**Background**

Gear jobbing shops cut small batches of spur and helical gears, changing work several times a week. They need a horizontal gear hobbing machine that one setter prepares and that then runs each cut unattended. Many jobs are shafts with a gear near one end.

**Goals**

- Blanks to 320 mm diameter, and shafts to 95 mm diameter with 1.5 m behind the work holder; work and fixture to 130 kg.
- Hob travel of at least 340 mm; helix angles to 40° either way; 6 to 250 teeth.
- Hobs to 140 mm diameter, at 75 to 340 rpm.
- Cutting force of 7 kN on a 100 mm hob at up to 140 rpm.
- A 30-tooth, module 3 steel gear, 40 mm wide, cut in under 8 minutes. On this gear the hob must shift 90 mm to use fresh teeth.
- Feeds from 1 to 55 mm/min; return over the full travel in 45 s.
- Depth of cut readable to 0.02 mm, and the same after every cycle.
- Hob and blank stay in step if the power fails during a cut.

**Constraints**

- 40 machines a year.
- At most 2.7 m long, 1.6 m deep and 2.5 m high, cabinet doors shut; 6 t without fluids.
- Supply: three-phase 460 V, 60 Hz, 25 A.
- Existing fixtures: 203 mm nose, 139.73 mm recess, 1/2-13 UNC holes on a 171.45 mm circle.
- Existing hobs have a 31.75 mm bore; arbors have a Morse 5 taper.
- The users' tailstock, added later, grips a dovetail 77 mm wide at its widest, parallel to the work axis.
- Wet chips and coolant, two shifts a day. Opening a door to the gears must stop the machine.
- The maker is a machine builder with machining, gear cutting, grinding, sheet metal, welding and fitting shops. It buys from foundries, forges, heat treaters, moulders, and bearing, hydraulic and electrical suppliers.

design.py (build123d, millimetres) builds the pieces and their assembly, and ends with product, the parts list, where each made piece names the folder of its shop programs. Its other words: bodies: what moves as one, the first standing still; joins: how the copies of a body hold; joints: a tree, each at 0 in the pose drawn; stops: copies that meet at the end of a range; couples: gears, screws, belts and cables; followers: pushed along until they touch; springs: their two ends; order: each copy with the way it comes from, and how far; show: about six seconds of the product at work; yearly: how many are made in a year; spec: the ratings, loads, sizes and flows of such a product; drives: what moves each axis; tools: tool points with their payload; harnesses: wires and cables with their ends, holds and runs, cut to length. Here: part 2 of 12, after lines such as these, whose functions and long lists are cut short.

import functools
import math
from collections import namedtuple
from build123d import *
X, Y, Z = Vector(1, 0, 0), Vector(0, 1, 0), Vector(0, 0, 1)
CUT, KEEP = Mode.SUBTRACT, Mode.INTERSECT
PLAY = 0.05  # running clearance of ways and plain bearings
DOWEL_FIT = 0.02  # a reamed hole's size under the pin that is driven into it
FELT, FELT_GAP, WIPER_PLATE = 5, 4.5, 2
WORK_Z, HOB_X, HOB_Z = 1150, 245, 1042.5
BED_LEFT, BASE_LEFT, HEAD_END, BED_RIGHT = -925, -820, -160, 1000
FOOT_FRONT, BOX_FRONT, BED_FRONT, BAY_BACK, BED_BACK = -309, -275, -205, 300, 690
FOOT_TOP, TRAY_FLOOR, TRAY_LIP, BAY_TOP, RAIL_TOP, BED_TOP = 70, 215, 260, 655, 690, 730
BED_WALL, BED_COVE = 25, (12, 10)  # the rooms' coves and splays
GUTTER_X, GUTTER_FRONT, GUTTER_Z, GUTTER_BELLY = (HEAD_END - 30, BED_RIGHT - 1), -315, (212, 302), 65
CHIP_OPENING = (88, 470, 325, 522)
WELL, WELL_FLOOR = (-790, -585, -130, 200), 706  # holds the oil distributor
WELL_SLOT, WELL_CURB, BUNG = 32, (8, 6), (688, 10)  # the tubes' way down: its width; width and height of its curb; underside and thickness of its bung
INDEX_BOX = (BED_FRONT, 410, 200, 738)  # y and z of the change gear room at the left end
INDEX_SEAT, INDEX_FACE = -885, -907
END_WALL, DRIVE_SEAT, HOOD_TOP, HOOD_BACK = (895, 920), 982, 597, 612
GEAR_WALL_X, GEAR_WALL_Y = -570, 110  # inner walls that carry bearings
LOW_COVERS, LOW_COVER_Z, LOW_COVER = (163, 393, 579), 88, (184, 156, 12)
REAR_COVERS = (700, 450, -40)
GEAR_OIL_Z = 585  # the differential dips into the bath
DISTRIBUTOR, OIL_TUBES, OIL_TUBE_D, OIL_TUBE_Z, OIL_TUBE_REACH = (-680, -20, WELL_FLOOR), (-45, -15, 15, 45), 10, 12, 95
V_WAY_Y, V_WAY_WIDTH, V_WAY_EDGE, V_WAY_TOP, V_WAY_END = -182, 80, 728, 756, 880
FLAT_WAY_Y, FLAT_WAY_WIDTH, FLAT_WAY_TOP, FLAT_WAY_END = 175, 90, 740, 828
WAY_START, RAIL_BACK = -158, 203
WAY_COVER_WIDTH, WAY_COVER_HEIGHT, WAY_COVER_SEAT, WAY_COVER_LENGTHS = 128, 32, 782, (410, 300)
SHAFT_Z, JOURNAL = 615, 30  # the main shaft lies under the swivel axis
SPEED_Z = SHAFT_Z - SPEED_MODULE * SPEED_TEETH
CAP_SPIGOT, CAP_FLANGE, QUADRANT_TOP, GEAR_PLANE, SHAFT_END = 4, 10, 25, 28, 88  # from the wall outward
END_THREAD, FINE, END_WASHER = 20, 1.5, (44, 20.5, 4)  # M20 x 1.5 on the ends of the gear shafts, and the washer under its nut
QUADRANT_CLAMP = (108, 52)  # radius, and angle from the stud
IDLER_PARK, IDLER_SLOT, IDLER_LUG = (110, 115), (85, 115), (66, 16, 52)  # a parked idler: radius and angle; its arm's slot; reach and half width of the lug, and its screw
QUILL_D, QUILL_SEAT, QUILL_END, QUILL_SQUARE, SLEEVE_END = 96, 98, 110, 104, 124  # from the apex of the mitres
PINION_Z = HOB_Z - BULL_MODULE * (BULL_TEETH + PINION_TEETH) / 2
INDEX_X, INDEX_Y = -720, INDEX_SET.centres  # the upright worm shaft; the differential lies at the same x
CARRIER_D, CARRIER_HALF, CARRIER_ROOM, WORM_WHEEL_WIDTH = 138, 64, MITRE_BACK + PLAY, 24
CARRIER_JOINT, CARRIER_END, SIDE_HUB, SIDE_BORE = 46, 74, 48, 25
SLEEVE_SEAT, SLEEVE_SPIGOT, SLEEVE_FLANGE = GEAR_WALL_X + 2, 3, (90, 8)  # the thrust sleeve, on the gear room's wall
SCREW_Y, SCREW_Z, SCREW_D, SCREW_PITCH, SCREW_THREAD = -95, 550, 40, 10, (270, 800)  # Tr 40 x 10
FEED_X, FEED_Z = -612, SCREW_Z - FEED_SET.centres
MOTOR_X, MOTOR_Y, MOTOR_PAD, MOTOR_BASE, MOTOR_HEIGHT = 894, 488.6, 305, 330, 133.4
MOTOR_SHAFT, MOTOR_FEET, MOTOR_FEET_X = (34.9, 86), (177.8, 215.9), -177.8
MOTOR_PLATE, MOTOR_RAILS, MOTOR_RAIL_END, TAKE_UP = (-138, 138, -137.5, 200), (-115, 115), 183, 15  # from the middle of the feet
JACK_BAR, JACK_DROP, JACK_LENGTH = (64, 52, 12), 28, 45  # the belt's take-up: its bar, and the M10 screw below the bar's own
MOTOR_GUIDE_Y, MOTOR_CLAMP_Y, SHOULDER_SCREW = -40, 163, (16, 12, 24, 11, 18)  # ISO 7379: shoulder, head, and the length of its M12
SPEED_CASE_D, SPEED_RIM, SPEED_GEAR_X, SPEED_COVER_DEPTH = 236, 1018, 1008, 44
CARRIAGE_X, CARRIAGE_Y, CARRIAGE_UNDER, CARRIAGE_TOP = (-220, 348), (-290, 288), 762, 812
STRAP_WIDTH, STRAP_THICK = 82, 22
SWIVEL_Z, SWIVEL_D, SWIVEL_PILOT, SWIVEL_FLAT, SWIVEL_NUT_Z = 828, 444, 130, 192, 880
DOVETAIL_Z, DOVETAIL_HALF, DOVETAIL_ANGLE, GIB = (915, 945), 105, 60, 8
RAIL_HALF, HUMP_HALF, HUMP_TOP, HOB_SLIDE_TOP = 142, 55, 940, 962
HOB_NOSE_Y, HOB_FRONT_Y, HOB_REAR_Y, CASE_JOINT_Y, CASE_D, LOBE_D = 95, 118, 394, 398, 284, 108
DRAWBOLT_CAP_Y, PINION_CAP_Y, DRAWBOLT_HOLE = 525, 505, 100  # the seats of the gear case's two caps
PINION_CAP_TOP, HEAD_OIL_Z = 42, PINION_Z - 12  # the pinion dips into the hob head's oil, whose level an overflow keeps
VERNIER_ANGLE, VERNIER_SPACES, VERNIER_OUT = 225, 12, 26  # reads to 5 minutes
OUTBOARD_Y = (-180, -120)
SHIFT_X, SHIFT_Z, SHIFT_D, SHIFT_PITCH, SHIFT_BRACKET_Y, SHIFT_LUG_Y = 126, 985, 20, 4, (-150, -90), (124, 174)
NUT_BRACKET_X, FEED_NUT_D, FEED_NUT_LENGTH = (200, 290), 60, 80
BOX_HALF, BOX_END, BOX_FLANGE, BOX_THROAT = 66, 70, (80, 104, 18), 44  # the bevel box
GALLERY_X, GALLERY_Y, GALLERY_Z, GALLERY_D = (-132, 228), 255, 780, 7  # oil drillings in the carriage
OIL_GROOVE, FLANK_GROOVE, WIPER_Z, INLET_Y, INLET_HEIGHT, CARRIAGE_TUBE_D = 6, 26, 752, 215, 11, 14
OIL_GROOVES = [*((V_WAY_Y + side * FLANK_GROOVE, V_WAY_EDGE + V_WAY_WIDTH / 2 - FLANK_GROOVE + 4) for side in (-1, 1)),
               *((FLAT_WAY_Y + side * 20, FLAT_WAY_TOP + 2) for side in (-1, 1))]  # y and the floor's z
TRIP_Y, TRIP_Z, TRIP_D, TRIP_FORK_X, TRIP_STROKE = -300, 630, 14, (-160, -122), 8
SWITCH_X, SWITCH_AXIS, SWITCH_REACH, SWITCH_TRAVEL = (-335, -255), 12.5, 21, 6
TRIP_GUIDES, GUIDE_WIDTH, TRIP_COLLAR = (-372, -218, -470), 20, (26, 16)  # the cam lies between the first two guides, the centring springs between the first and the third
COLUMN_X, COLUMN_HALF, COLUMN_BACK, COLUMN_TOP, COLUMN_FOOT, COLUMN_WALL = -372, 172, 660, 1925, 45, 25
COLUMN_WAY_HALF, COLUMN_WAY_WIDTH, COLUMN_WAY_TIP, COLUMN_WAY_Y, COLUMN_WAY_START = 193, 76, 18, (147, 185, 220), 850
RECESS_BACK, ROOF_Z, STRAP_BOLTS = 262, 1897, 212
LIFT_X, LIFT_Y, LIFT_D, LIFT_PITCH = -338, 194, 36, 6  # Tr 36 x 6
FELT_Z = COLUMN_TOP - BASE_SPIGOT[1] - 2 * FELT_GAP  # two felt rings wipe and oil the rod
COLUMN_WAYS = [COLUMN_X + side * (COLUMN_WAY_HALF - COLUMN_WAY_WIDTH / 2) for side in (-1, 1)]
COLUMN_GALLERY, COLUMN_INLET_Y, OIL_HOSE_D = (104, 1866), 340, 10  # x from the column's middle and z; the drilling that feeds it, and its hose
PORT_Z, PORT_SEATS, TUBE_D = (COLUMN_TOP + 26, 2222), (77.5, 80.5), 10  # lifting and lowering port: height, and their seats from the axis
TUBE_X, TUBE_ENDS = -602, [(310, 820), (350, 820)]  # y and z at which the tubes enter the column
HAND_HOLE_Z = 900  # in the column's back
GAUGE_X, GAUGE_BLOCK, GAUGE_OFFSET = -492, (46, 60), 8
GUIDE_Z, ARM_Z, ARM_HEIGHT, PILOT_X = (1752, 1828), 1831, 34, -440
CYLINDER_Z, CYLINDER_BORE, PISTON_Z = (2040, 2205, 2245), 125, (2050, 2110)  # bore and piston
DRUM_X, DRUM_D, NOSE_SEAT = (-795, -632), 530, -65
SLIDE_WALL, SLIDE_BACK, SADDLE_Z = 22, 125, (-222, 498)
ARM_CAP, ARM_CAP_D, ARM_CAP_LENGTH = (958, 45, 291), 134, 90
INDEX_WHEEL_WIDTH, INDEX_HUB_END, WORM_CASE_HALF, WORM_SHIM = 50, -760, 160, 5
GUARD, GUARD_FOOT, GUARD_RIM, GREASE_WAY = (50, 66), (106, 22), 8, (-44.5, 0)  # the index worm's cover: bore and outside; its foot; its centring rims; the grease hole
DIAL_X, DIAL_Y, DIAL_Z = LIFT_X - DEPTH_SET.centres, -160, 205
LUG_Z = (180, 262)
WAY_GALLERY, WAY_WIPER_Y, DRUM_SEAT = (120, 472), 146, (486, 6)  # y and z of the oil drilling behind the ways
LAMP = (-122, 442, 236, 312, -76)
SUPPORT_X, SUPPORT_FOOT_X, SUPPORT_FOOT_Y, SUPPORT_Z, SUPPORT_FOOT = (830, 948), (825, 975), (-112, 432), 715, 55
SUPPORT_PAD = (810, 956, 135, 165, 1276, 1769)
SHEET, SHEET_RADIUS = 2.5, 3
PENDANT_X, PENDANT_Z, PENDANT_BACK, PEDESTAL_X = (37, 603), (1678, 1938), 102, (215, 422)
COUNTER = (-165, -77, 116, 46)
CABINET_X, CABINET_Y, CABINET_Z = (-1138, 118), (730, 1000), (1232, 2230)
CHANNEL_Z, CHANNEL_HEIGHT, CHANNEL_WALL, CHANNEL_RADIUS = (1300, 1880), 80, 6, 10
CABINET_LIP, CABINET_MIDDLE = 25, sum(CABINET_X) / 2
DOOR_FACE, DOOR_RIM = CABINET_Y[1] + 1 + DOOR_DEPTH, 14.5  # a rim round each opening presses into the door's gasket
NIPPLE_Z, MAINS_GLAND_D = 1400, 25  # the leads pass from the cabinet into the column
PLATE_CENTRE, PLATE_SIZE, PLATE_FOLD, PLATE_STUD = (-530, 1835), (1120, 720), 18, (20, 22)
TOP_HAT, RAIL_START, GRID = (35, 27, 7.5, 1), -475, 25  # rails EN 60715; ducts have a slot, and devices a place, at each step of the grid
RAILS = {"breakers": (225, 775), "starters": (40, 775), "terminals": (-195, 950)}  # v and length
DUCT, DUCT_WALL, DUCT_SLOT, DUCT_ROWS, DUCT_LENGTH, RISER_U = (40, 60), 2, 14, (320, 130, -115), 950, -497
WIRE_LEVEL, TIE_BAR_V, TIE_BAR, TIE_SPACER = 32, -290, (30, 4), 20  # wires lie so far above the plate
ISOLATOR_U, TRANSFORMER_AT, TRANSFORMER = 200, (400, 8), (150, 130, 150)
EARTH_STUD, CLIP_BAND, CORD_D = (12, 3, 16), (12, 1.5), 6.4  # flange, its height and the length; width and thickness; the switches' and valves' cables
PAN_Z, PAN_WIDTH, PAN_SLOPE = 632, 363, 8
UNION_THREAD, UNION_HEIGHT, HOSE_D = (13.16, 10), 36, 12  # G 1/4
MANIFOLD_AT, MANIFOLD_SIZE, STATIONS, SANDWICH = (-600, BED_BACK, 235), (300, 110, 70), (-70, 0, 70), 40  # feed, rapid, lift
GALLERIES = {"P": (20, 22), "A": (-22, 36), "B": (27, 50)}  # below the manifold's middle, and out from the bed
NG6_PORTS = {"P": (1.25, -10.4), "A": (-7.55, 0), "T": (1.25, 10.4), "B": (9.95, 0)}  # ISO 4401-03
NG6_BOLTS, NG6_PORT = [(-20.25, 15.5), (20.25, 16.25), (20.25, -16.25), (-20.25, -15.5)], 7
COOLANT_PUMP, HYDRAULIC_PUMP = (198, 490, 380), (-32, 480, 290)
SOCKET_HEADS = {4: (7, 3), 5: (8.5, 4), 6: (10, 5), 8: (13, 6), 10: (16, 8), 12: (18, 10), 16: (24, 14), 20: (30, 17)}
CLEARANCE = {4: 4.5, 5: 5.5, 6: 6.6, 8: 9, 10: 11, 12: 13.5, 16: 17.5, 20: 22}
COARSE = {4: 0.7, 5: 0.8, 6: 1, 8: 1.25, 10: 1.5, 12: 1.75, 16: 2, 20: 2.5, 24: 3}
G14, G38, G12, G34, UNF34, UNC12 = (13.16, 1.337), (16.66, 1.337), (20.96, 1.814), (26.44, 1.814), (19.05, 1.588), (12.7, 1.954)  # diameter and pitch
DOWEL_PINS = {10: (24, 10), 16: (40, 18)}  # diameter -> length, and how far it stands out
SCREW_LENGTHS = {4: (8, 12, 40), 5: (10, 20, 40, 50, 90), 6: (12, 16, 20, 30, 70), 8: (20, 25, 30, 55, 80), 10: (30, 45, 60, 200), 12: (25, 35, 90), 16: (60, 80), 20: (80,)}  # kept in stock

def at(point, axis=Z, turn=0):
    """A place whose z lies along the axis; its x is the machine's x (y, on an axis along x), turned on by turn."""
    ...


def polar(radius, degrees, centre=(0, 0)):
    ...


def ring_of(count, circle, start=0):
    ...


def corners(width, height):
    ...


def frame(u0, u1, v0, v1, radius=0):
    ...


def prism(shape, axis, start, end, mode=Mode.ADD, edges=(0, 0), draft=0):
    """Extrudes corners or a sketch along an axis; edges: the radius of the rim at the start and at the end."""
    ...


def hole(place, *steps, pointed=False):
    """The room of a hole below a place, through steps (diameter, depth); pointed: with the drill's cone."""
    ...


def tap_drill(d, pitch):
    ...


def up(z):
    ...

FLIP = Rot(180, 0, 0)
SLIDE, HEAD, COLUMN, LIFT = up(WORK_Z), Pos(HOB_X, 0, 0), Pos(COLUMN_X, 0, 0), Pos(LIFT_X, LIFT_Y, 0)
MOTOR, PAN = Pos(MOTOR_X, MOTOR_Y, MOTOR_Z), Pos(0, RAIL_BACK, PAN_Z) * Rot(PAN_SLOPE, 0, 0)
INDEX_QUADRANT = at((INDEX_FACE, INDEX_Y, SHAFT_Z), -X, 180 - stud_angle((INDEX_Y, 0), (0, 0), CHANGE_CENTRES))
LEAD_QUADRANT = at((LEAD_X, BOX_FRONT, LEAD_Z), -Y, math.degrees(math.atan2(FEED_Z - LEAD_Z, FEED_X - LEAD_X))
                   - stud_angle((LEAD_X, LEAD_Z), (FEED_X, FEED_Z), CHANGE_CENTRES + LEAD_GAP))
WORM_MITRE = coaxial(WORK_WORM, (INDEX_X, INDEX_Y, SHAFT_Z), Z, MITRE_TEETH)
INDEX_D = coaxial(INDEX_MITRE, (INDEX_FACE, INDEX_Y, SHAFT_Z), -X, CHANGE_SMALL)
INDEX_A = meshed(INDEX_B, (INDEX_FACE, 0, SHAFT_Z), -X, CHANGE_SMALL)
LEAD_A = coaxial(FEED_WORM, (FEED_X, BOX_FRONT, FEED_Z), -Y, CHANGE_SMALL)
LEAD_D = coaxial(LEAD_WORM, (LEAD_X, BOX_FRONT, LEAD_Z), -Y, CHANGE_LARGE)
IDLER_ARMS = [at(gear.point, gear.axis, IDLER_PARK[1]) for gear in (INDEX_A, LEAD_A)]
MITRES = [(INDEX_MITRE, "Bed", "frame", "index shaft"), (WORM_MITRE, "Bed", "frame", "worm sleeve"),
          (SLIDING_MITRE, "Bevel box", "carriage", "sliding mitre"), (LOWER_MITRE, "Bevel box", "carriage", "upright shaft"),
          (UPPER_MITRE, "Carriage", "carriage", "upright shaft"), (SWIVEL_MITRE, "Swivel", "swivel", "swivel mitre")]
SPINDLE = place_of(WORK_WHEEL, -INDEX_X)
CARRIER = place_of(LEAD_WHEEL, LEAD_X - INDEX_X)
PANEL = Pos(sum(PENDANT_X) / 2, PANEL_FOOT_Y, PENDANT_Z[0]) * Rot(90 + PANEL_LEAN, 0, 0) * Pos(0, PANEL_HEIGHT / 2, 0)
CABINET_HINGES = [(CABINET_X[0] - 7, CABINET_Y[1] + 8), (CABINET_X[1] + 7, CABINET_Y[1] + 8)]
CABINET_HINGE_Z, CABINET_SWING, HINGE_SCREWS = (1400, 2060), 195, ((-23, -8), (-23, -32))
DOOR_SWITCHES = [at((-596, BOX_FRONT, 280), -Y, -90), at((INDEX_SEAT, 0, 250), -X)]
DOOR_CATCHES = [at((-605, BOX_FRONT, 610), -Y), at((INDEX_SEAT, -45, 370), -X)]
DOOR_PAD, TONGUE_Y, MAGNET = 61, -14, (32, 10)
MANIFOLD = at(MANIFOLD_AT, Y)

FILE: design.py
VALVES = [MANIFOLD * Pos(u, 0, MANIFOLD_SIZE[2]) * Rot(0, 0, 90) for u in STATIONS]
STACKS = (SANDWICH, 0, SANDWICH)  # a flow control lies under the feed valve, a pilot check under the lift valve
PLATE_PLACE = at((PLATE_CENTRE[0], CABINET_Y[0] + 2 * SHEET + PLATE_STUD[1], PLATE_CENTRE[1]), Y, 180)
RISER_LENGTH, RISER_V = DUCT_ROWS[0] - DUCT_ROWS[-1] + DUCT[0], (DUCT_ROWS[0] + DUCT_ROWS[-1]) / 2
RISER_MOUTHS = [v - RISER_V for v in DUCT_ROWS]
POST_TABS = [at((CABINET_MIDDLE, CABINET_Y[1] - SHEET, z + way * CABINET_LIP), Y, 90 + 90 * way) for z, way in zip(CABINET_Z, (1, -1))]
ISOLATOR_HANDLE = at((PLATE_CENTRE[0] - ISOLATOR_U, DOOR_FACE, PLATE_CENTRE[1] + RAILS["starters"][0]), Y)
PENDANT_RAIL, PENDANT_RAIL_LENGTH = Pos(150, 45, PENDANT_Z[0] + SHEET) * Rot(0, 0, 90), 96
CLIP_BEARERS = {"arm": ("Work slide", "work slide"), "rail": ("Cabinet rail", "frame"), "column": ("Column", "frame")}  # the other clips are on the bed
# Clips for cables and hoses: the screw's place, with x toward the cable, and the bundle's diameter
CLIPS = {
    **{f"tray clip {k}": (Pos(x, BED_BACK - 11, TRAY_LIP) * Rot(0, 0, -90), d) for k, (x, d) in enumerate(((0, 17.6), (90, 17.6), (180, 17.6), (325, 9.6), (420, 9.6)), 1)},
    "valve clip": (at((-745, BED_BACK, 420), Y, 180), 13.3),
    **{f"index clip {k}": (at((INDEX_SEAT, y, 350), -X, -90), CORD_D) for k, y in enumerate((130, 250), 1)},
    **{f"hose clip {k}": (at((x, BED_BACK, z), Y, 25), HOSE_D) for k, (x, z) in enumerate(((-335, 600), (-295, 580)), 1)},
    **{f"column clip {k}": (at((COLUMN_X - COLUMN_HALF, COLUMN_INLET_Y - 12, z), -X), OIL_HOSE_D) for k, z in enumerate((1060, 1360, 1660), 1)},
    **{f"rail clip {k}": (at((20, COLUMN_BACK, CHANNEL_Z[0] + v), -Y, 120), HOSE_D) for k, v in enumerate((20, -20), 1)},
    **{f"arm clip {k}": (at((x, SLIDE_BACK, z), Y, turn), HOSE_D) for k, (x, z, turn) in enumerate(((485, 1485, 68), (500, 1450, 68), (600, 1420, -4), (635, 1420, -4)), 1)}}


# ---------------------------------------------------------------- screwed joints

# into: the tapped piece; place: the joint face, z toward the heads; grip: from there to under the heads
Fastening = namedtuple("Fastening", "into body size grip place pattern")


def row(start, end, count, v=0):
    return [(start + (end - start) * k / (count - 1), v) for k in range(count)]


def on_slide(x, y, z):
    return SLIDE * at((x, y, z), -Y)


CARRIAGE_MIDDLE = HOB_X + sum(CARRIAGE_X) / 2
CAP_HOLES, LOW_COVER_HOLES = ring_of(4, 84, 45), corners(LOW_COVER[0] - 34, LOW_COVER[1] - 32)
MOTOR_SEAT = Pos(MOTOR_X + MOTOR_FEET_X, MOTOR_Y, MOTOR_PAD)
JOINTS = {
    "V way": Fastening("Bed", "frame", 10, 45, Pos(0, V_WAY_Y, RAIL_TOP), row(-120, 840, 7)),
    "flat way": Fastening("Bed", "frame", 10, 32, Pos(0, FLAT_WAY_Y, RAIL_TOP), row(-120, 780, 7)),
    **{f"low cover {k}": Fastening("Bed", "frame", 8, 8, place, LOW_COVER_HOLES) for k, place in enumerate(
        [at((x, BED_FRONT, LOW_COVER_Z), -Y) for x in LOW_COVERS] + [at((x, BED_BACK, LOW_COVER_Z), Y) for x in REAR_COVERS], 1)},
    "feed cover": Fastening("Bed", "frame", 8, 44, at((0, BOX_FRONT, 0), -Y), [
        (-489, 700), (-349, 700), (-216, 700), (-526, 545), (-526, 402), (-494, 263), (-364, 262), (-245, 298), (-178, 404), (-178, 555)]),
    "index plate": Fastening("Bed", "frame", 10, 15, at((INDEX_SEAT, 0, 0), -X), [(y, -z) for y in (-150, 10, 190, 350) for z in (452, 702)]),
    "drive cover": Fastening("Bed", "frame", 10, 7, at((DRIVE_SEAT, 0, 0), X), [
        (-137, 420), (-137, 574), (235, 584), (395, 582), (585, 432), (322, 102), (-38, 102)]),
    "speed cover": Fastening("Drive cover", "frame", 8, 36, at((SPEED_RIM, 0, (SPEED_Z + SHAFT_Z) / 2), X), row(-103, 103, 2)),
    "cap 1": Fastening("Index plate", "frame", 6, 3.5, at(INDEX_A.point, -X), CAP_HOLES),
    "cap 2": Fastening("Index plate", "frame", 6, 3.5, at(INDEX_D.point, -X), CAP_HOLES),
    "cap 3": Fastening("Bed", "frame", 6, 3.5, at(LEAD_A.point, -Y), CAP_HOLES),
    "cap 4": Fastening("Bed", "frame", 6, 3.5, at(LEAD_D.point, -Y), CAP_HOLES),
    "quadrant 1": Fastening("Index plate", "frame", 12, QUADRANT_TOP - CAP_FLANGE, INDEX_QUADRANT * up(CAP_FLANGE), [polar(QUADRANT_CLAMP[0], -QUADRANT_CLAMP[1])]),
    "quadrant 2": Fastening("Bed", "frame", 12, QUADRANT_TOP - CAP_FLANGE, LEAD_QUADRANT * up(CAP_FLANGE), [polar(QUADRANT_CLAMP[0], -QUADRANT_CLAMP[1])]),
    **{f"idler arm {k}": Fastening("Idler arm", "frame", 8, IDLER_LUG[1] + 1, arm * at((-IDLER_LUG[2], -1, (CAP_FLANGE + QUADRANT_TOP) / 2), Y), [(0, 0)]) for k, arm in enumerate(IDLER_ARMS, 1)},
    "thrust sleeve": Fastening("Bed", "frame", 6, SLEEVE_FLANGE[1], at((SLEEVE_SEAT, 0, SHAFT_Z), -X), ring_of(4, 78, 45)),
    "carrier cover": Fastening("Differential carrier", "frame", 6, 11, CARRIER * FLIP * up(CARRIER_JOINT), ring_of(4, 119)),
    "carrier wheel": Fastening("Differential carrier", "frame", 8, 16, CARRIER * up(CARRIER_HALF), ring_of(4, 86, 45)),
    **{f"quill {k}": Fastening(into, body, 8, QUILL_END - QUILL_SEAT, at(gear.point, gear.axis) * up(QUILL_SEAT), corners(86, 86))
       for k, (gear, into, body, _) in enumerate(MITRES, 1)},
    "guard foot": Fastening("Top quill", "frame", 5, 13, at(WORM_MITRE.point) * up(QUILL_END), ring_of(4, 92, 45)),
    "motor plate": Fastening("Bed", "frame", 12, 9, MOTOR_SEAT, [(u, MOTOR_CLAMP_Y) for u in MOTOR_RAILS]),
    "jack bar": Fastening("Motor plate", "frame", 8, JACK_BAR[2], MOTOR_SEAT * at((0, MOTOR_PLATE[3], (MOTOR_BASE - MOTOR_PAD) / 2), Y), row(-20, 20, 2)),
    "motor": Fastening("Motor plate", "frame", 10, 16, Pos(MOTOR_X + MOTOR_FEET_X, MOTOR_Y, MOTOR_BASE), corners(*MOTOR_FEET)),
    "feed motor": Fastening("Bed", "frame", 12, 16, at((FEED_X, BED_BACK, FEED_Z), Y), row(-73, 73, 2)),  # SAE B
    "coolant pump": Fastening("Bed", "frame", 6, 10, Pos(COOLANT_PUMP), ring_of(4, 160, 45)),
    "hydraulic pump": Fastening("Bed", "frame", 10, 16, Pos(HYDRAULIC_PUMP), corners(210, 210)),
    "manifold": Fastening("Bed", "frame", 10, 45, MANIFOLD, corners(250, 82)),
    **{f"valve {k}": Fastening("Manifold", "frame", 5, 42 + stack, place, NG6_BOLTS) for k, (place, stack) in enumerate(zip(VALVES, STACKS), 1)},
    **{f"door switch {k}": Fastening("Bed", "frame", 4, 27, place, row(-10, 10, 2, -33)) for k, place in enumerate(DOOR_SWITCHES, 1)},
    **{f"tongue {k}": Fastening(door, door.lower(), 4, 2, place * Pos(0, TONGUE_Y, DOOR_PAD) * FLIP, row(-13, 13, 2))
       for k, (door, place) in enumerate(zip(("Lead door", "Index door"), DOOR_SWITCHES), 1)},
    **{f"catch {k}": Fastening("Bed", "frame", 6, DOOR_PAD - 7, place, [(0, 0)]) for k, place in enumerate(DOOR_CATCHES, 1)},
    "drip pan": Fastening("Bed", "frame", 8, SHEET, at((0, RAIL_BACK, PAN_Z - 20), Y), row(100, 790, 4)),
    "tail cylinder": Fastening("Drip pan", "frame", 5, 8, PAN * Pos(700, 138), row(-64, 64, 2)),
    "oil distributor": Fastening("Bed", "frame", 6, 20, Pos(DISTRIBUTOR), row(-68, 68, 2)),
    "stop bar": Fastening("Bed", "frame", 8, 44, at((300, BED_FRONT, 556), -Y), row(-262, 262, 2)),
    "oil gauge": Fastening("Bed", "frame", 6, 14, at((-100, BED_FRONT, 520), -Y), [(0, -62), (0, 52)]),
    "wall elbow": Fastening("Bed", "frame", 6, 6, at((714, BED_FRONT, 440), -Y), row(-22, 22, 2)),
    "bed plate": Fastening("Bed", "frame", 4, 1.5, at((670, BED_FRONT, 548), -Y), row(-24, 24, 2)),
    **{f"limit switch {k}": Fastening("Bed", "frame", 4, 30, at((x, TRIP_Y + SWITCH_AXIS, TRIP_Z - 12.2 - SWITCH_REACH), -Y), row(-10, 10, 2)) for k, x in enumerate(SWITCH_X, 1)},
    **{f"trip guide {k}": Fastening("Bed", "frame", 6, 10, at((x, BOX_FRONT, TRIP_Z), -Y), [(0, -24), (0, 24)]) for k, x in enumerate(TRIP_GUIDES, 1)},
    # carriage and hob head
    "strap 1": Fastening("Carriage", "carriage", 12, 9, at((CARRIAGE_MIDDLE, CARRIAGE_Y[0], RAIL_TOP), -Z, 180), row(-236, 236, 5, 36)),
    "strap 2": Fastening("Carriage", "carriage", 12, 9, at((CARRIAGE_MIDDLE, CARRIAGE_Y[1], RAIL_TOP), -Z), row(-236, 236, 5, 36)),
    "bevel box": Fastening("Carriage", "carriage", 12, 18, at((HOB_X, 0, CARRIAGE_UNDER), -Z), corners(110, 176)),
    "nut bracket": Fastening("Carriage", "carriage", 12, 18, at((HOB_X + sum(NUT_BRACKET_X) / 2, SCREW_Y, CARRIAGE_UNDER), -Z), corners(130, 50)),
    "feed nut": Fastening("Nut bracket", "carriage", 8, 12, at((HOB_X + NUT_BRACKET_X[1], SCREW_Y, SCREW_Z), X), corners(56, 56)),
    **{f"way cover {k}": Fastening("Carriage", "carriage", 6, 3, Pos(HOB_X + x, y, WAY_COVER_SEAT) * Rot(0, 0, 0 if x > 0 else 180), [(19, -42), (19, 42)])
       for k, (y, x) in enumerate(((y, x) for y in (V_WAY_Y, FLAT_WAY_Y) for x in CARRIAGE_X), 1)},
    "trip fork": Fastening("Carriage", "carriage", 6, 15, at((HOB_X + sum(TRIP_FORK_X) / 2, CARRIAGE_Y[0], 703), -Y), row(-9, 9, 2)),
    "oil block": Fastening("Carriage strap", "carriage", 6, 20, at((CARRIAGE_MIDDLE, -262, RAIL_TOP - STRAP_THICK), -Z), row(-22, 22, 2, -10)),
    "tube clip": Fastening("Carriage", "carriage", 5, 4, at((HOB_X - 45, CARRIAGE_Y[0], 780), -Y), [(0, -16)]),
    "oil inlet": Fastening("Carriage", "carriage", 6, 15, Pos(HOB_X + GALLERY_X[0], INLET_Y, CARRIAGE_TOP), [(-8, -16), (-8, 16)]),
    **{f"wiper {k}": Fastening("Carriage", "carriage", 4, FELT_GAP + WIPER_PLATE, at((HOB_X + x, y, WIPER_Z), *((X, 0) if x > 0 else (-X, 180))), row(-32, 32, 2))
       for k, (y, x) in enumerate(((y, x) for y in (V_WAY_Y, FLAT_WAY_Y) for x in CARRIAGE_X), 1)},
    "shaft wiper": Fastening("Bevel box", "carriage", 4, FELT_GAP + WIPER_PLATE, at((HOB_X + BOX_END, 0, SHAFT_Z), X), ring_of(3, 62, 90)),
    "swivel cap": Fastening("Swivel", "swivel", 5, 12, at((HOB_X, -SWIVEL_FLAT, PINION_Z), -Y), ring_of(3, 41, 90)),
    "vernier": Fastening("Carriage", "carriage", 5, 10, HEAD * up(CARRIAGE_TOP) * Rot(0, 0, VERNIER_ANGLE), [(SWIVEL_D / 2 + VERNIER_OUT - 9, v) for v in (-19, 19)]),
    "drawbolt cap": Fastening("Gear case", "hob slide", 5, 12, at((HOB_X, DRAWBOLT_CAP_Y, HOB_Z), Y), ring_of(3, 114, 90)),
    "pinion cap": Fastening("Gear case", "hob slide", 6, 12, at((HOB_X, PINION_CAP_Y, PINION_Z), Y), ring_of(4, 78, 45)),
    "shift bracket": Fastening("Swivel", "swivel", 8, 12, Pos(HOB_X + SHIFT_X, sum(SHIFT_BRACKET_Y) / 2, DOVETAIL_Z[1]), [(0, -22), (0, 22)]),
    "outboard": Fastening("Hob slide", "hob slide", 12, 20, Pos(HOB_X, sum(OUTBOARD_Y) / 2, HOB_SLIDE_TOP), row(-76, 76, 2)),
    "hob nose cap": Fastening("Hob slide", "hob slide", 6, 6, at((HOB_X, HOB_FRONT_Y, HOB_Z), -Y), ring_of(6, 134)),
    "gear case": Fastening("Hob slide", "hob slide", 8, 69, at((HOB_X, CASE_JOINT_Y, HOB_Z), Y),
                           [polar(140, a) for a in (35, 145, 205, 270, 335)] + row(-60, 60, 2, 175)),
    "pipe clamp": Fastening("Hob slide", "hob slide", 8, 69, at((HOB_X + 122, 340, 1025), X), [(0, -27), (0, 27)]),
    # column and lift
    "column": Fastening("Bed", "frame", 20, COLUMN_FOOT, COLUMN * Pos(0, 470, BED_TOP), [(u, v) for u in (-192, 192) for v in (-170, 0, 170)]),
    "low cover 7": Fastening("Column", "frame", 8, 8, at((COLUMN_X, COLUMN_BACK, HAND_HOLE_Z), Y), LOW_COVER_HOLES),
    "guide block": Fastening("Column", "frame", 12, 74, at((LIFT_X, RECESS_BACK, sum(GUIDE_Z) / 2), -Y), corners(72, 44)),
    "pilot valve": Fastening("Column", "frame", 8, 12, at((PILOT_X, RECESS_BACK, 1690), -Y), corners(66, 76)),
    "cylinder base": Fastening("Cylinder base", "frame", 12, 15, at((LIFT_X, LIFT_Y, COLUMN_TOP), -Z), ring_of(4, 110, 45)),
    "cylinder cap": Fastening("Cylinder base", "frame", 10, 186, LIFT * up(CYLINDER_Z[0]), ring_of(6, 143, 30)),
    "arm pinch": Fastening("Stop arm", "piston", 10, 12, at((LIFT_X + 30, LIFT_Y + 1, ARM_Z + ARM_HEIGHT / 2), -Y), [(0, 0)]),
    "gauge block": Fastening("Column", "frame", 6, 54, Pos(GAUGE_X, LIFT_Y + GAUGE_OFFSET, COLUMN_TOP), [(-14, 14), (14, 14)]),
    "lubricator": Fastening("Column", "frame", 6, 4, at((COLUMN_X - COLUMN_HALF, 500, 1190), -X), row(-111, 111, 2)),
    "column plate": Fastening("Column", "frame", 4, 1.5, at((COLUMN_X + COLUMN_HALF, 450, 1625), X), corners(134, 78)),
    "support": Fastening("Bed", "frame", 16, SUPPORT_FOOT, up(SUPPORT_Z), [(961, -60), (961, 0), (961, 320), (961, 375), (890, -95)]),
    # work slide
    "nose cap": Fastening("Work slide", "work slide", 10, 30, SLIDE * at((NOSE_SEAT, 0, 0), X), ring_of(8, 240, 22.5)),
    "drum cover": Fastening("Work slide", "work slide", 10, 15, SLIDE * at((DRUM_X[0], 0, 0), -X), ring_of(8, 502, 22.5)),
    "wheel rim": Fastening("Index hub", "work spindle", 12, 20, SPINDLE * up(INDEX_X + 10) * FLIP, ring_of(8, 350)),
    "worm cap 1": Fastening("Work slide", "work slide", 8, WORM_SHIM + 12, SLIDE * at((INDEX_X, INDEX_Y, WORM_CASE_HALF)), ring_of(4, 104, 45)),
    "worm cap 2": Fastening("Work slide", "work slide", 8, WORM_SHIM + 12, SLIDE * at((INDEX_X, INDEX_Y, -WORM_CASE_HALF), -Z), ring_of(4, 104, 45)),
    "nut cap": Fastening("Work slide", "work slide", 8, 12, SLIDE * at((LIFT_X, LIFT_Y, LUG_Z[0]), -Z), corners(72, 92)),
    "dial bush": Fastening("Work slide", "work slide", 6, 3.5, on_slide(DIAL_X, DIAL_Y, DIAL_Z), ring_of(3, 84, 90)),
    **{f"slide wiper {k}": Fastening("Work slide", "work slide", 4, FELT_GAP + WIPER_PLATE, SLIDE * at((x, WAY_WIPER_Y, z), *((Z, 0) if z > 0 else (-Z, 180))), row(-34, 34, 2))
       for k, (x, z) in enumerate(((x, z) for x in COLUMN_WAYS for z in SADDLE_Z), 1)},
    **{f"slide strap {k}": Fastening("Work slide", "work slide", 12, 17, SLIDE * at((COLUMN_X + side * STRAP_BOLTS, COLUMN_WAY_Y[2], 131.5), Y, 90 + 90 * side),
                                     [(0, v) for v in (-225, -75, 75, 225)]) for k, side in ((1, -1), (2, 1))},
    "arm strap": Fastening("Work slide", "work slide", 16, 36, SLIDE * at((786, SUPPORT_PAD[2] - PLAY, 275), Y), [(0, -36), (0, 36)]),
    "arm cap": Fastening("Work slide", "work slide", 8, 8, SLIDE * at(ARM_CAP, X), [(u, v) for u in (-70, 70) for v in (-72, 44)]),
    "arm bar": Fastening("Arm cap", "work slide", 6, 7, SLIDE * at(ARM_CAP, X) * Pos(0, 16, ARM_CAP_LENGTH), row(-35, 35, 2)),
    "hand cover": Fastening("Work slide", "work slide", 6, 5, on_slide(-358, -165, 356), corners(186, 104)),
    "top cover": Fastening("Work slide", "work slide", 6, 5, on_slide(-367, -180, 456), corners(66, 66)),
    "sump cover": Fastening("Work slide", "work slide", 6, 5, on_slide(-368, -192, -153), ring_of(3, 80, 90)),
    "name plate": Fastening("Work slide", "work slide", 4, 1.5, on_slide(-357, -202, 8), corners(136, 200)),
    "arm cover": Fastening("Work slide", "work slide", 6, 5, on_slide(48, -82, 386), row(-54, 54, 2)),
    "arm plug": Fastening("Work slide", "work slide", 5, 4, on_slide(480, -80, 298), row(-22, 22, 2)),
    "end plate": Fastening("Work slide", "work slide", 6, 5, on_slide(836, -126, 278), corners(116, 64)),
    "lamp": Fastening("Work slide", "work slide", 5, 30, on_slide((LAMP[0] + LAMP[1]) / 2, LAMP[4], (LAMP[2] + LAMP[3]) / 2), row(-268, 268, 2)),
    "arm valve": Fastening("Work slide", "work slide", 6, 54, on_slide(630, -84, 408), row(-34, 34, 2, -12)),
    "junction box": Fastening("Work slide", "work slide", 5, 30, SLIDE * at((10, SLIDE_BACK, 378), Y), [(0, -42), (0, 42)]),
    "pendant": Fastening("Work slide", "work slide", 8, SHEET, Pos(sum(PEDESTAL_X) / 2, 25, PENDANT_Z[0]), corners(150, 60)),
    "panel": Fastening("Pendant shell", "work slide", 5, SHEET, PANEL, [(u, v) for u in (-270, 0, 270) for v in (-104, 104)]),
    "counter": Fastening("Pendant panel", "work slide", 4, 6.5, PANEL * Pos(*COUNTER[:2], SHEET), row(-52, 52, 2)),
    # cabinet
    **{f"channel {k}": Fastening("Column", "frame", 12, 6, at((COLUMN_X, COLUMN_BACK, z), Y), row(-110, 110, 3)) for k, z in enumerate(CHANNEL_Z, 1)},
    **{f"cabinet {k}": Fastening("Cabinet rail", "frame", 10, SHEET, at((COLUMN_X, CABINET_Y[0], z), Y), row(-700, 400, 4)) for k, z in enumerate(CHANNEL_Z, 1)},
    **{f"post {k}": Fastening("Post tab", "frame", 4, SHEET, place, [(0, 12), (0, 30)]) for k, place in enumerate(POST_TABS, 1)},
    "mounting plate": Fastening("Plate stud", "frame", 8, SHEET, PLATE_PLACE * up(-SHEET), [(u, v) for u in (-540, 540) for v in (-310, 0, 310)] + [(0, -325), (0, 285)]),
    **{f"{name} rail": Fastening("Mounting plate", "frame", 4, TOP_HAT[3], PLATE_PLACE * Pos(RAIL_START + length / 2, v), row(25 - length / 2, length / 2 - 25, 4))
       for name, (v, length) in RAILS.items()},
    **{f"duct {k}": Fastening("Mounting plate", "frame", 4, DUCT_WALL, PLATE_PLACE * Pos(0, v), row(-435, 435, 4)) for k, v in enumerate(DUCT_ROWS, 1)},
    "riser duct": Fastening("Mounting plate", "frame", 4, DUCT_WALL, PLATE_PLACE * Pos(RISER_U, RISER_V) * Rot(0, 0, 90), row(-180, 180, 3)),
    "transformer": Fastening("Mounting plate", "frame", 6, 3, PLATE_PLACE * Pos(TRANSFORMER_AT), corners(122, 108)),
    "tie bar": Fastening("Mounting plate", "frame", 5, TIE_SPACER + TIE_BAR[1], PLATE_PLACE * Pos(0, TIE_BAR_V), [(u, 0) for u in (-460, -100, 460)]),
    "isolator handle": Fastening("Isolator door", "cabinet door 1", 4, 6.5, ISOLATOR_HANDLE, row(-28, 28, 2)),
    **{f"hinge {2 * k + n}": Fastening(side, "frame", 5, 14, Location(Plane((x, CABINET_HINGES[k][1], z), x_dir=Z, z_dir=way)), [(w, -way.X * y) for y, w in HINGE_SCREWS])
       for k, (side, x, way) in enumerate(zip(("Cabinet left", "Cabinet right"), CABINET_X, (-X, X))) for n, z in enumerate(CABINET_HINGE_Z, 1)},
    "pendant rail": Fastening("Pendant shell", "work slide", 4, TOP_HAT[3], PENDANT_RAIL, row(-40, 40, 2)),
    **{name: Fastening(*CLIP_BEARERS.get(name.split()[0], ("Bed", "frame")), 5, 2 * CLIP_BAND[1], place, [(0, 0)]) for name, (place, _) in CLIPS.items()},
}

# Dowels of some joints: the piece that they locate, their diameter and their pattern
DOWELS = {
    "V way": ("V way", 10, row(-60, 760, 2)), "flat way": ("Flat way", 10, row(-45, 705, 2)),
    "index plate": ("Index plate", 10, [(-70, -452), (270, -702)]), "drive cover": ("Drive cover", 10, [(-136, 500), (140, 102)]),
    "bevel box": ("Bevel box", 10, [(0, -88), (0, 88)]), "nut bracket": ("Nut bracket", 10, row(-65, 65, 2)), "gear case": ("Gear case", 10, row(-61, 61, 2, 140)),
    "wheel rim": ("Index wheel", 10, ring_of(2, 350, 22.5)), "column": ("Column", 16, [(-192, -85), (192, 85)]), "support": ("End support", 16, [(850, -70), (850, 390)])}
DOWEL_SLOT, DOWEL_ROOM = 1, 1.5  # the slot for a dowel is so much longer than wide; the room over the end of a dowel
CENTRED_JOINTS = ["wheel rim"]  # their piece is centred by its bore


def dowel_seats(name):
    """The round holes and the slots in the piece that a joint's dowels locate. One dowel fixes it, unless a bore does; a slot runs along x, toward the other dowel."""
    (u0, v0), (u1, v1) = pattern = DOWELS[name][2]
    places = [JOINTS[name].place * Pos(u, v) * Rot(0, 0, math.degrees(math.atan2(v1 - v0, u1 - u0))) for u, v in pattern]
    return ([], places) if name in CENTRED_JOINTS else (places[:1], places[1:])


def dowel_slot(d):
    with BuildPart() as slot:
        with BuildSketch():
            SlotCenterToCenter(DOWEL_SLOT, d)
        extrude(amount=DOWEL_PINS[d][1] + DOWEL_ROOM)
    return slot.part


def manifold_end(side, gallery, v=None):
    return MANIFOLD * at((side * MANIFOLD_SIZE[0] / 2, GALLERIES[gallery][0] if v is None else v, GALLERIES[gallery][1]), X * side)


def manifold_edge(side, u, gallery):
    """Side 1 is the manifold's underside."""
    return MANIFOLD * at((u, side * MANIFOLD_SIZE[1] / 2, GALLERIES[gallery][1]), Y * side)


def to_valve(station, name):
    """The mouth and depth of the cross drilling that meets a valve's port."""
    side, (along, aside) = math.copysign(1, GALLERIES[name][0]), NG6_PORTS[name]
    return manifold_edge(side, STATIONS[station] - aside, name), round(MANIFOLD_SIZE[1] / 2 - side * along + 1)


# Hose unions: the tapped piece, its body, the seat, and how deep the passage is drilled
Union = namedtuple("Union", "into body place reach", defaults=[0])
SLIDE_TOP, SIGHT_GLASS = WORK_Z + 504, on_slide(-332, -178, 265)
OIL_BLOCK_Z = RAIL_TOP - STRAP_THICK - 24
UNIONS = {
    **{name: Union("Work slide", "work slide", Pos(x, 80, SLIDE_TOP), 26) for name, x in (("pilot drain", -407), ("spindle oil", -46))},
    **{name: Union("Work slide", "work slide", Pos(x, WAY_GALLERY[0], WORK_Z + SADDLE_Z[1] - 1), SADDLE_Z[1] - WAY_GALLERY[1] + 3)
       for name, x in (("left way", -525), ("right way", -255), ("saddle", COLUMN_X - STRAP_BOLTS))},
    "drum top": Union("Work slide", "work slide", SLIDE * Rot(-20, 0, 0) * Pos(-737, 0, DRUM_D / 2 - 1), 26),
    "drum drain": Union("Drum cover", "work slide", SLIDE * at((DRUM_X[0] - 15, -140, -160), -X), 22),
    "slide sump": Union("Work slide", "work slide", SLIDE * at((-380, 20, -211), -Z), 26),
    "roof": Union("Column", "frame", at((-466, 200, ROOF_Z), -Z)),
    **{name: Union("Column", "frame", at((COLUMN_X + COLUMN_HALF, y, COLUMN_GALLERY[1]), X), COLUMN_HALF - COLUMN_GALLERY[0] + 5) for name, y in (("way oil", 315), ("column oil", 360))},
    "feed box": Union("Bed", "frame", at((HEAD_END, -232, 648), X), 40),
    "thrust bearings": Union("Bed", "frame", Pos(GEAR_WALL_X + 13, SCREW_Y, BED_TOP), BED_TOP - SCREW_Z),
    "head overflow": Union("Hob slide", "hob slide", at((HOB_X + 46, 340, HEAD_OIL_Z + GALLERY_D / 2), X), 32),  # its elbow spills into the drip pan
    "case drain": Union("Bed", "frame", at((-715, BED_BACK, 335), Y), 30),
    "differential": Union("Bed", "frame", Pos(INDEX_X - 45, 30, WELL_FLOOR), 25),
    "column inlet": Union("Column", "frame", at((COLUMN_X - COLUMN_HALF, COLUMN_INLET_Y, COLUMN_GALLERY[1]), -X), COLUMN_HALF + COLUMN_GALLERY[0] + 5),
    "block side": Union("Oil block", "carriage", at((CARRIAGE_MIDDLE - 32, -268, OIL_BLOCK_Z), -X), 60),
    "block bleed": Union("Oil block", "carriage", JOINTS["oil block"].place * Pos(0, 6, 40)),
    "carriage": Union("Carriage", "carriage", at((HOB_X + 120, CARRIAGE_Y[1], GALLERY_Z), Y), CARRIAGE_Y[1] - GALLERY_Y + 5),
    "hob head": Union("Hob slide", "hob slide", at((HOB_X + 122, 305, 998), X), 36),
    "feed 1": Union("Manifold", "frame", manifold_edge(1, -35, "A"), 82), "feed 2": Union("Manifold", "frame", *to_valve(1, "B")),
    "lift 1": Union("Manifold", "frame", *to_valve(2, "A")), "lift 2": Union("Manifold", "frame", *to_valve(2, "B")),
    "tail 1": Union("Manifold", "frame", manifold_edge(-1, 105, "P"), 76), "tail 2": Union("Manifold", "frame", manifold_end(1, "P", -20), 32),
}
# The seats that take an elbow, and how it is turned
ELBOWS = {"way oil": 0, "column oil": 0, "saddle": 90, "block bleed": -90, "drum drain": 0, "slide sump": 90, "roof": 0, "left way": 180, "column inlet": 0, "case drain": 180, "head overflow": 180}
ELBOW_OUTLET = at((0, 0, 24), Y)

BULKHEADS, BULKHEAD_REACH = ("feed box",), 55  # the seat behind which a hose goes on, and how far in its tail ends
# Where the manifold's oil returns through the bed's wall to the tank: valves, relief valve, tailstock
RETURNS = [*((u - NG6_PORTS["T"][1], NG6_PORTS["T"][0]) for u in STATIONS), (-133, GALLERIES["P"][0]), (123, -20)]

# Other screwed fittings: thread, its depth, the passage behind it, and the seats
Fitting = namedtuple("Fitting", "thread depth passage seats")
DRAIN_BOSS = at((BED_RIGHT + 6, 397, 62), X)
FITTINGS = {
    "Gallery plug": Fitting((10, 1), 10, GALLERY_D, [
        *[Union("Manifold", "frame", *to_valve(*port)) for port in ((0, "P"), (1, "P"), (2, "P"), (0, "A"), (1, "A"), (0, "B"))],
        *[Union("Manifold", "frame", manifold_end(-1, gallery), 155) for gallery in "AB"],
        *[Union("Carriage", "carriage", at((HOB_X + x, CARRIAGE_Y[1], GALLERY_Z), Y), CARRIAGE_Y[1] - y + 5) for x, y in zip(GALLERY_X, (V_WAY_Y - FLANK_GROOVE, SCREW_Y))],
        Union("Carriage", "carriage", at((HOB_X + CARRIAGE_X[0], GALLERY_Y, GALLERY_Z), -X), GALLERY_X[1] - CARRIAGE_X[0] + 5),
        Union("Gear case", "hob slide", at((HOB_X, 420, PINION_Z - LOBE_D / 2 + 2.5), -Z), 12),
        Union("Column", "frame", at((COLUMN_X + COLUMN_GALLERY[0], RECESS_BACK, COLUMN_GALLERY[1]), -Y), 108),
        Union("Column", "frame", at((COLUMN_X - COLUMN_WAY_HALF, UNIONS["roof"].place.position.Y, FELT_Z + FELT_GAP), -X), 202),
        Union("Work slide", "work slide", SLIDE * at((COLUMN_X - STRAP_BOLTS - 24, *WAY_GALLERY), -X), 398),
        Union("Cylinder cap", "frame", Pos(LIFT_X, LIFT_Y, CYLINDER_Z[2]), CYLINDER_Z[2] - PORT_Z[1])]),  # bleeds the lift cylinder
    "Oil jet": Fitting((5, 0.8), 6, 4.2, [Union("Carriage", "carriage", at((HOB_X + x, y, z), -Z), GALLERY_Z - z)
                                          for x, y, z in [*((GALLERY_X[0], *groove) for groove in OIL_GROOVES), (GALLERY_X[1], SCREW_Y, CARRIAGE_UNDER)]]),
    "Breather": Fitting(G14, 13, GALLERY_D, [Union("Hob slide", "hob slide", at((HOB_X - 122, 320, 1056), -X), 32)]),
    "Relief valve": Fitting(UNF34, 15, 12.7, [Union("Manifold", "frame", manifold_end(-1, "P"), 30)]),  # cartridge cavity 08
    "Pump union": Fitting(G38, 14, 10, [Union("Manifold", "frame", manifold_end(1, "P"), 275)]),
    "Drain cock": Fitting(G34, 17, 20, [Union("Bed", "frame", at((BED_RIGHT, -56, 48), X), 170)]),
    "Drain plug": Fitting(G34, 17, 20, [Union("Bed", "frame", DRAIN_BOSS, 176),
                                        Union("Bed", "frame", at((INDEX_SEAT, 60, 410), -X), 45), Union("Bed", "frame", at((BASE_LEFT, 300, 40), -X), 45)]),
    "Level glass": Fitting(G12, 14, 16, [Union("Bed", "frame", at((-300, BED_BACK, 150), Y), 30), Union("Index plate", "frame", at((INDEX_FACE, -120, GEAR_OIL_Z), -X), 30),
                                         Union("Pinion cap", "hob slide", at((HOB_X, PINION_CAP_Y + PINION_CAP_TOP, HEAD_OIL_Z), Y), 32), Union("Work slide", "work slide", SIGHT_GLASS, 62)]),
    "Filler": Fitting(G34, 17, 20, [Union("Bed", "frame", at((-230, BED_BACK, 300), Y), 30)]),
    "Lead gland": Fitting((16, FINE), 11, 12, [Union("Bed", "frame", at((-812, BOX_FRONT, 272), -Y), 30), Union("Bed", "frame", at((INDEX_SEAT, 365, 419), -X), 105),
                                               Union("Column", "frame", at((COLUMN_X - COLUMN_HALF, 612, 1260), -X), 30), Union("Bed", "frame", at((FEED_X, BED_BACK, 660), Y), 30)]),
    "Tray gland": Fitting((25, FINE), 13, 20, [Union("Bed", "frame", at((HEAD_END, 635, 425), X), 45)]),
    "Valve gland": Fitting((25, FINE), 13, 20, [Union("Bed", "frame", at((-760, BED_BACK, 570), Y), 30)]),
    "Conduit nipple": Fitting((50, FINE), 18, 44, [Union("Column", "frame", at((COLUMN_X, COLUMN_BACK, NIPPLE_Z), Y), 30)]),
    "Grease nipple": Fitting((6, 1), 8, 3, [Union("Bevel box", "carriage", at((HOB_X + BOX_END, 30, SHAFT_Z + 36), X), 22),
                                            Union("Outboard", "hob slide", Pos(HOB_X, sum(OUTBOARD_Y) / 2, HOB_Z + 68), 35),
                                            Union("Swivel cap", "swivel", JOINTS["swivel cap"].place * up(28), 35),
                                            Union("Guard foot", "frame", JOINTS["guard foot"].place * Pos(*GREASE_WAY, GUARD_FOOT[1]), GUARD_FOOT[1]),
                                            Union("Worm cap", "work slide", JOINTS["worm cap 1"].place * Pos(-26, 0, WORM_SHIM + 12), 20)]),
    "Tube union": Fitting(G14, 13, GALLERY_D, [Union("Gauge block", "frame", at((GAUGE_X - GAUGE_BLOCK[0] / 2, LIFT_Y, PORT_Z[0]), -X)),
                                               Union("Cylinder cap", "frame", at((LIFT_X - PORT_SEATS[1], LIFT_Y, PORT_Z[1]), -X), PORT_SEATS[1])]),
    "Tube bulkhead": Fitting(G14, 13, GALLERY_D, [Union("Column", "frame", at((COLUMN_X - COLUMN_HALF, y, z), -X), COLUMN_WALL + 5) for y, z in TUBE_ENDS]),
    "Burst valve": Fitting(G14, 13, GALLERY_D, [Union("Cylinder base", "frame", at((LIFT_X - PORT_SEATS[0], LIFT_Y, PORT_Z[0]), -X), PORT_SEATS[0] - 40),
                                                Union("Gauge block", "frame", at((GAUGE_X + GAUGE_BLOCK[0] / 2, LIFT_Y, PORT_Z[0]), X), GAUGE_BLOCK[0] - 12)]),
    "Gauge": Fitting(G14, 15, GALLERY_D, [Union("Gauge block", "frame", Pos(GAUGE_X, LIFT_Y, COLUMN_TOP + GAUGE_BLOCK[1]), 39)]),
}
LIFTING_EYES = [Pos(x, y, z) for x, y, z in ((-700, 560, BED_TOP), (-845, -238, BED_TOP), (935, -172, RAIL_TOP))]  # M24 hoist rings, free above in the finished machine
MOTOR_GUIDES = [MOTOR_SEAT * Pos(u, MOTOR_GUIDE_Y) for u in MOTOR_RAILS]
CHIP_COVER_HOLES = [at((x, BED_FRONT - 18, z), -Y) for x in (CHIP_OPENING[0] - 24, CHIP_OPENING[1] + 22)
                    for z in (CHIP_OPENING[2] + 10, sum(CHIP_OPENING[2:]) / 2, CHIP_OPENING[3] - 10)]  # M10, for the cover that is not fitted
WAY_EYES = [at((x, V_WAY_Y - V_WAY_WIDTH / 2, RAIL_TOP + 20), -Y) for x in (-30, 790)]  # M12
COLUMN_EYE, SUPPORT_EYE, SLIDE_EYES = Pos(COLUMN_X, 420, COLUMN_TOP), Pos(sum(SUPPORT_X) / 2, 150, SUPPORT_PAD[5]), [SLIDE * Pos(-330, 30, 508), Pos(275, 25, PENDANT_Z[0])]
COVER_JACKS = [at((BED_RIGHT, y, z), X) for y, z in ((-136, 535), (315, 583))]  # M10: screws push the drive cover off its dowels, or take hoist rings
OPEN_HOLES = [("Bed", LIFTING_EYES, 24, 34), ("Bed", MOTOR_GUIDES, 12, 21), ("Bed", CHIP_COVER_HOLES, 10, 17), ("V way", WAY_EYES, 12, 17),
              ("Column", [COLUMN_EYE], 24, 38), ("End support", [SUPPORT_EYE], 12, 22), ("Work slide", SLIDE_EYES, 20, 32), ("Drive cover", COVER_JACKS, 10, BED_RIGHT - DRIVE_SEAT)]


def screw_length(joint):
    return next(length for length in SCREW_LENGTHS[joint.size] if length >= joint.grip + 1.2 * joint.size)


Tapping = namedtuple("Tapping", "place d pitch depth passage reach", defaults=[0, 0])


def tappings(piece):
    """The tapped holes of all joints, unions and fittings that go into a piece, in the machine."""
    found = [Tapping(j.place * Pos(u, v), j.size, COARSE[j.size], math.ceil(screw_length(j) - j.grip + 1.5 * COARSE[j.size]))
             for j in JOINTS.values() if j.into == piece for u, v in j.pattern]
    found += [Tapping(u.place, *G14, UNION_THREAD[1] + 3, GALLERY_D, u.reach) for u in UNIONS.values() if u.into == piece]
    found += [Tapping(u.place, *f.thread, f.depth, f.passage, u.reach) for f in FITTINGS.values() for u in f.seats if u.into == piece]
    found += [Tapping(place, d, COARSE[d], depth) for into, places, d, depth in OPEN_HOLES if into == piece for place in places]
    through_wall = lambda t: 0 < t.reach <= {"Bed": BED_WALL + 20, "Work slide": SLIDE_WALL + 4, "Drum cover": SLIDE_WALL, "Column": COLUMN_WALL + 5, "Guard foot": GUARD_FOOT[1], "Worm cap": 20, "Pinion cap": 32,
                                             "Gear case": 12, "Swivel cap": 40}.get(piece, 0)
    return [t._replace(passage=tap_drill(t.d, t.pitch)) if through_wall(t) else t for t in found]


def drill_and_tap(piece, origin=Location()):
    """The tapped holes, their passages and the dowel holes of a piece, which stands at origin."""
    passages = [(t.passage, hole(origin.inverse() * t.place * Rot(0, 0, 30), (t.passage, t.reach), pointed=True)) for t in tappings(piece) if t.reach]
    for drillings in [[room] for d, room in passages if d == GALLERY_D] + [[room for d, room in passages if d != GALLERY_D]]:  # the galleries cross
        add(drillings, mode=CUT)
    holes = [hole(origin.inverse() * t.place, (t.d, t.depth), (tap_drill(t.d, t.pitch), t.depth + math.ceil(1.6 * t.pitch))) for t in tappings(piece)]
    for name, (located, d, pattern) in DOWELS.items():
        (length, out), places = DOWEL_PINS[d], [origin.inverse() * JOINTS[name].place * Pos(u, v) for u, v in pattern]
        holes += [hole(place, (d - DOWEL_FIT, length - out + 2)) for place in places if piece == JOINTS[name].into]
        if piece == located:
            rounds, slots = dowel_seats(name)
            holes += [hole(origin.inverse() * place * FLIP, (d, out + DOWEL_ROOM)) for place in rounds] + [origin.inverse() * place * dowel_slot(d) for place in slots]
    add(holes, mode=CUT)


def spot_face(piece, origin=Location()):
    """The seats of a piece's hose unions."""
    add([hole(origin.inverse() * union.place * FLIP, (24, 9)) for union in UNIONS.values() if union.into == piece], mode=CUT)


def screw_holes(name, origin=None, sink=0):
    """Clearance holes for a joint, counterbored so far above the heads' seat; the piece stands on the joint's place, or at origin."""
    joint = JOINTS[name]
    place = origin.inverse() * joint.place if origin else Location()
    add([place * Pos(u, v, 0) * Solid.make_cylinder(CLEARANCE[joint.size] / 2, joint.grip) for u, v in joint.pattern], mode=CUT)
    if sink:
        add([place * Pos(u, v, joint.grip) * Solid.make_cylinder(math.ceil(SOCKET_HEADS[joint.size][0] + 1.5) / 2, sink) for u, v in joint.pattern], mode=CUT)


def spots(name):
    """Where the screws of a joint enter its face, in the machine."""
    return [(JOINTS[name].place * Pos(u, v, 0)).position for u, v in JOINTS[name].pattern]


# ---------------------------------------------------------------- bed

DRIVE_COVER = [(-52, 88, 10), (327, 88, 40), (HOOD_BACK + 20, 454), (HOOD_BACK + 20, 640), (-150, 640), (-150, 395, 20), (-52, 325, 20)]
BELT_ROOM = [(-25, 116, 20), (312, 116, 40), (570, 440, 40), (570, 570, 110), (200, 570, 60), (110, 600, 40), (-122, 600, 60), (-122, 400, 40), (-25, 345, 20)]
DRIVE_RECESS = [(-54, 86, 12), (328, 86, 42), (HOOD_BACK + 20, 451), (HOOD_BACK + 20, 640), (-152, 640), (-152, 394, 22), (-54, 324, 18)]
INDEX_ROOM = frame(INDEX_BOX[0] + 16, INDEX_BOX[1] - 16, INDEX_BOX[2] + 16, INDEX_BOX[3] - 16, 34)
SWITCH_PAD = frame(SWITCH_X[0] - 20, SWITCH_X[1] + 20, TRIP_Z - 92, TRIP_Z - 20, 8)


def gutter():
    """The outside of the trough along the bed's front: a rounded lip, and a belly that runs round both ends."""
    (x0, x1), (z0, z1) = GUTTER_X, GUTTER_Z
    belly = lambda u0, u1: [(u0 - 1, z0 - 1, GUTTER_BELLY), (u1 + 1, z0 - 1, GUTTER_BELLY), (u1 + 1, z1 + 1), (u0 - 1, z1 + 1)]
    with BuildPart() as trough:
        prism([(x0, GUTTER_FRONT, 75), (x1, GUTTER_FRONT, 75), (x1, BED_FRONT + 130), (x0, BED_FRONT + 130)], "z", z1, z0, edges=(9, 0))
        prism(belly(GUTTER_FRONT, 0), "x", x0 - 1, x1 + 1, KEEP)
        prism(belly(x0, x1), "y", GUTTER_FRONT - 1, 0, KEEP)
    return trough.part


def well_slot(grow=0):
    return link(*[(DISTRIBUTOR[0] + u, DISTRIBUTOR[1] - OIL_TUBE_REACH + 5) for u in OIL_TUBES[::3]], WELL_SLOT + 2 * grow)
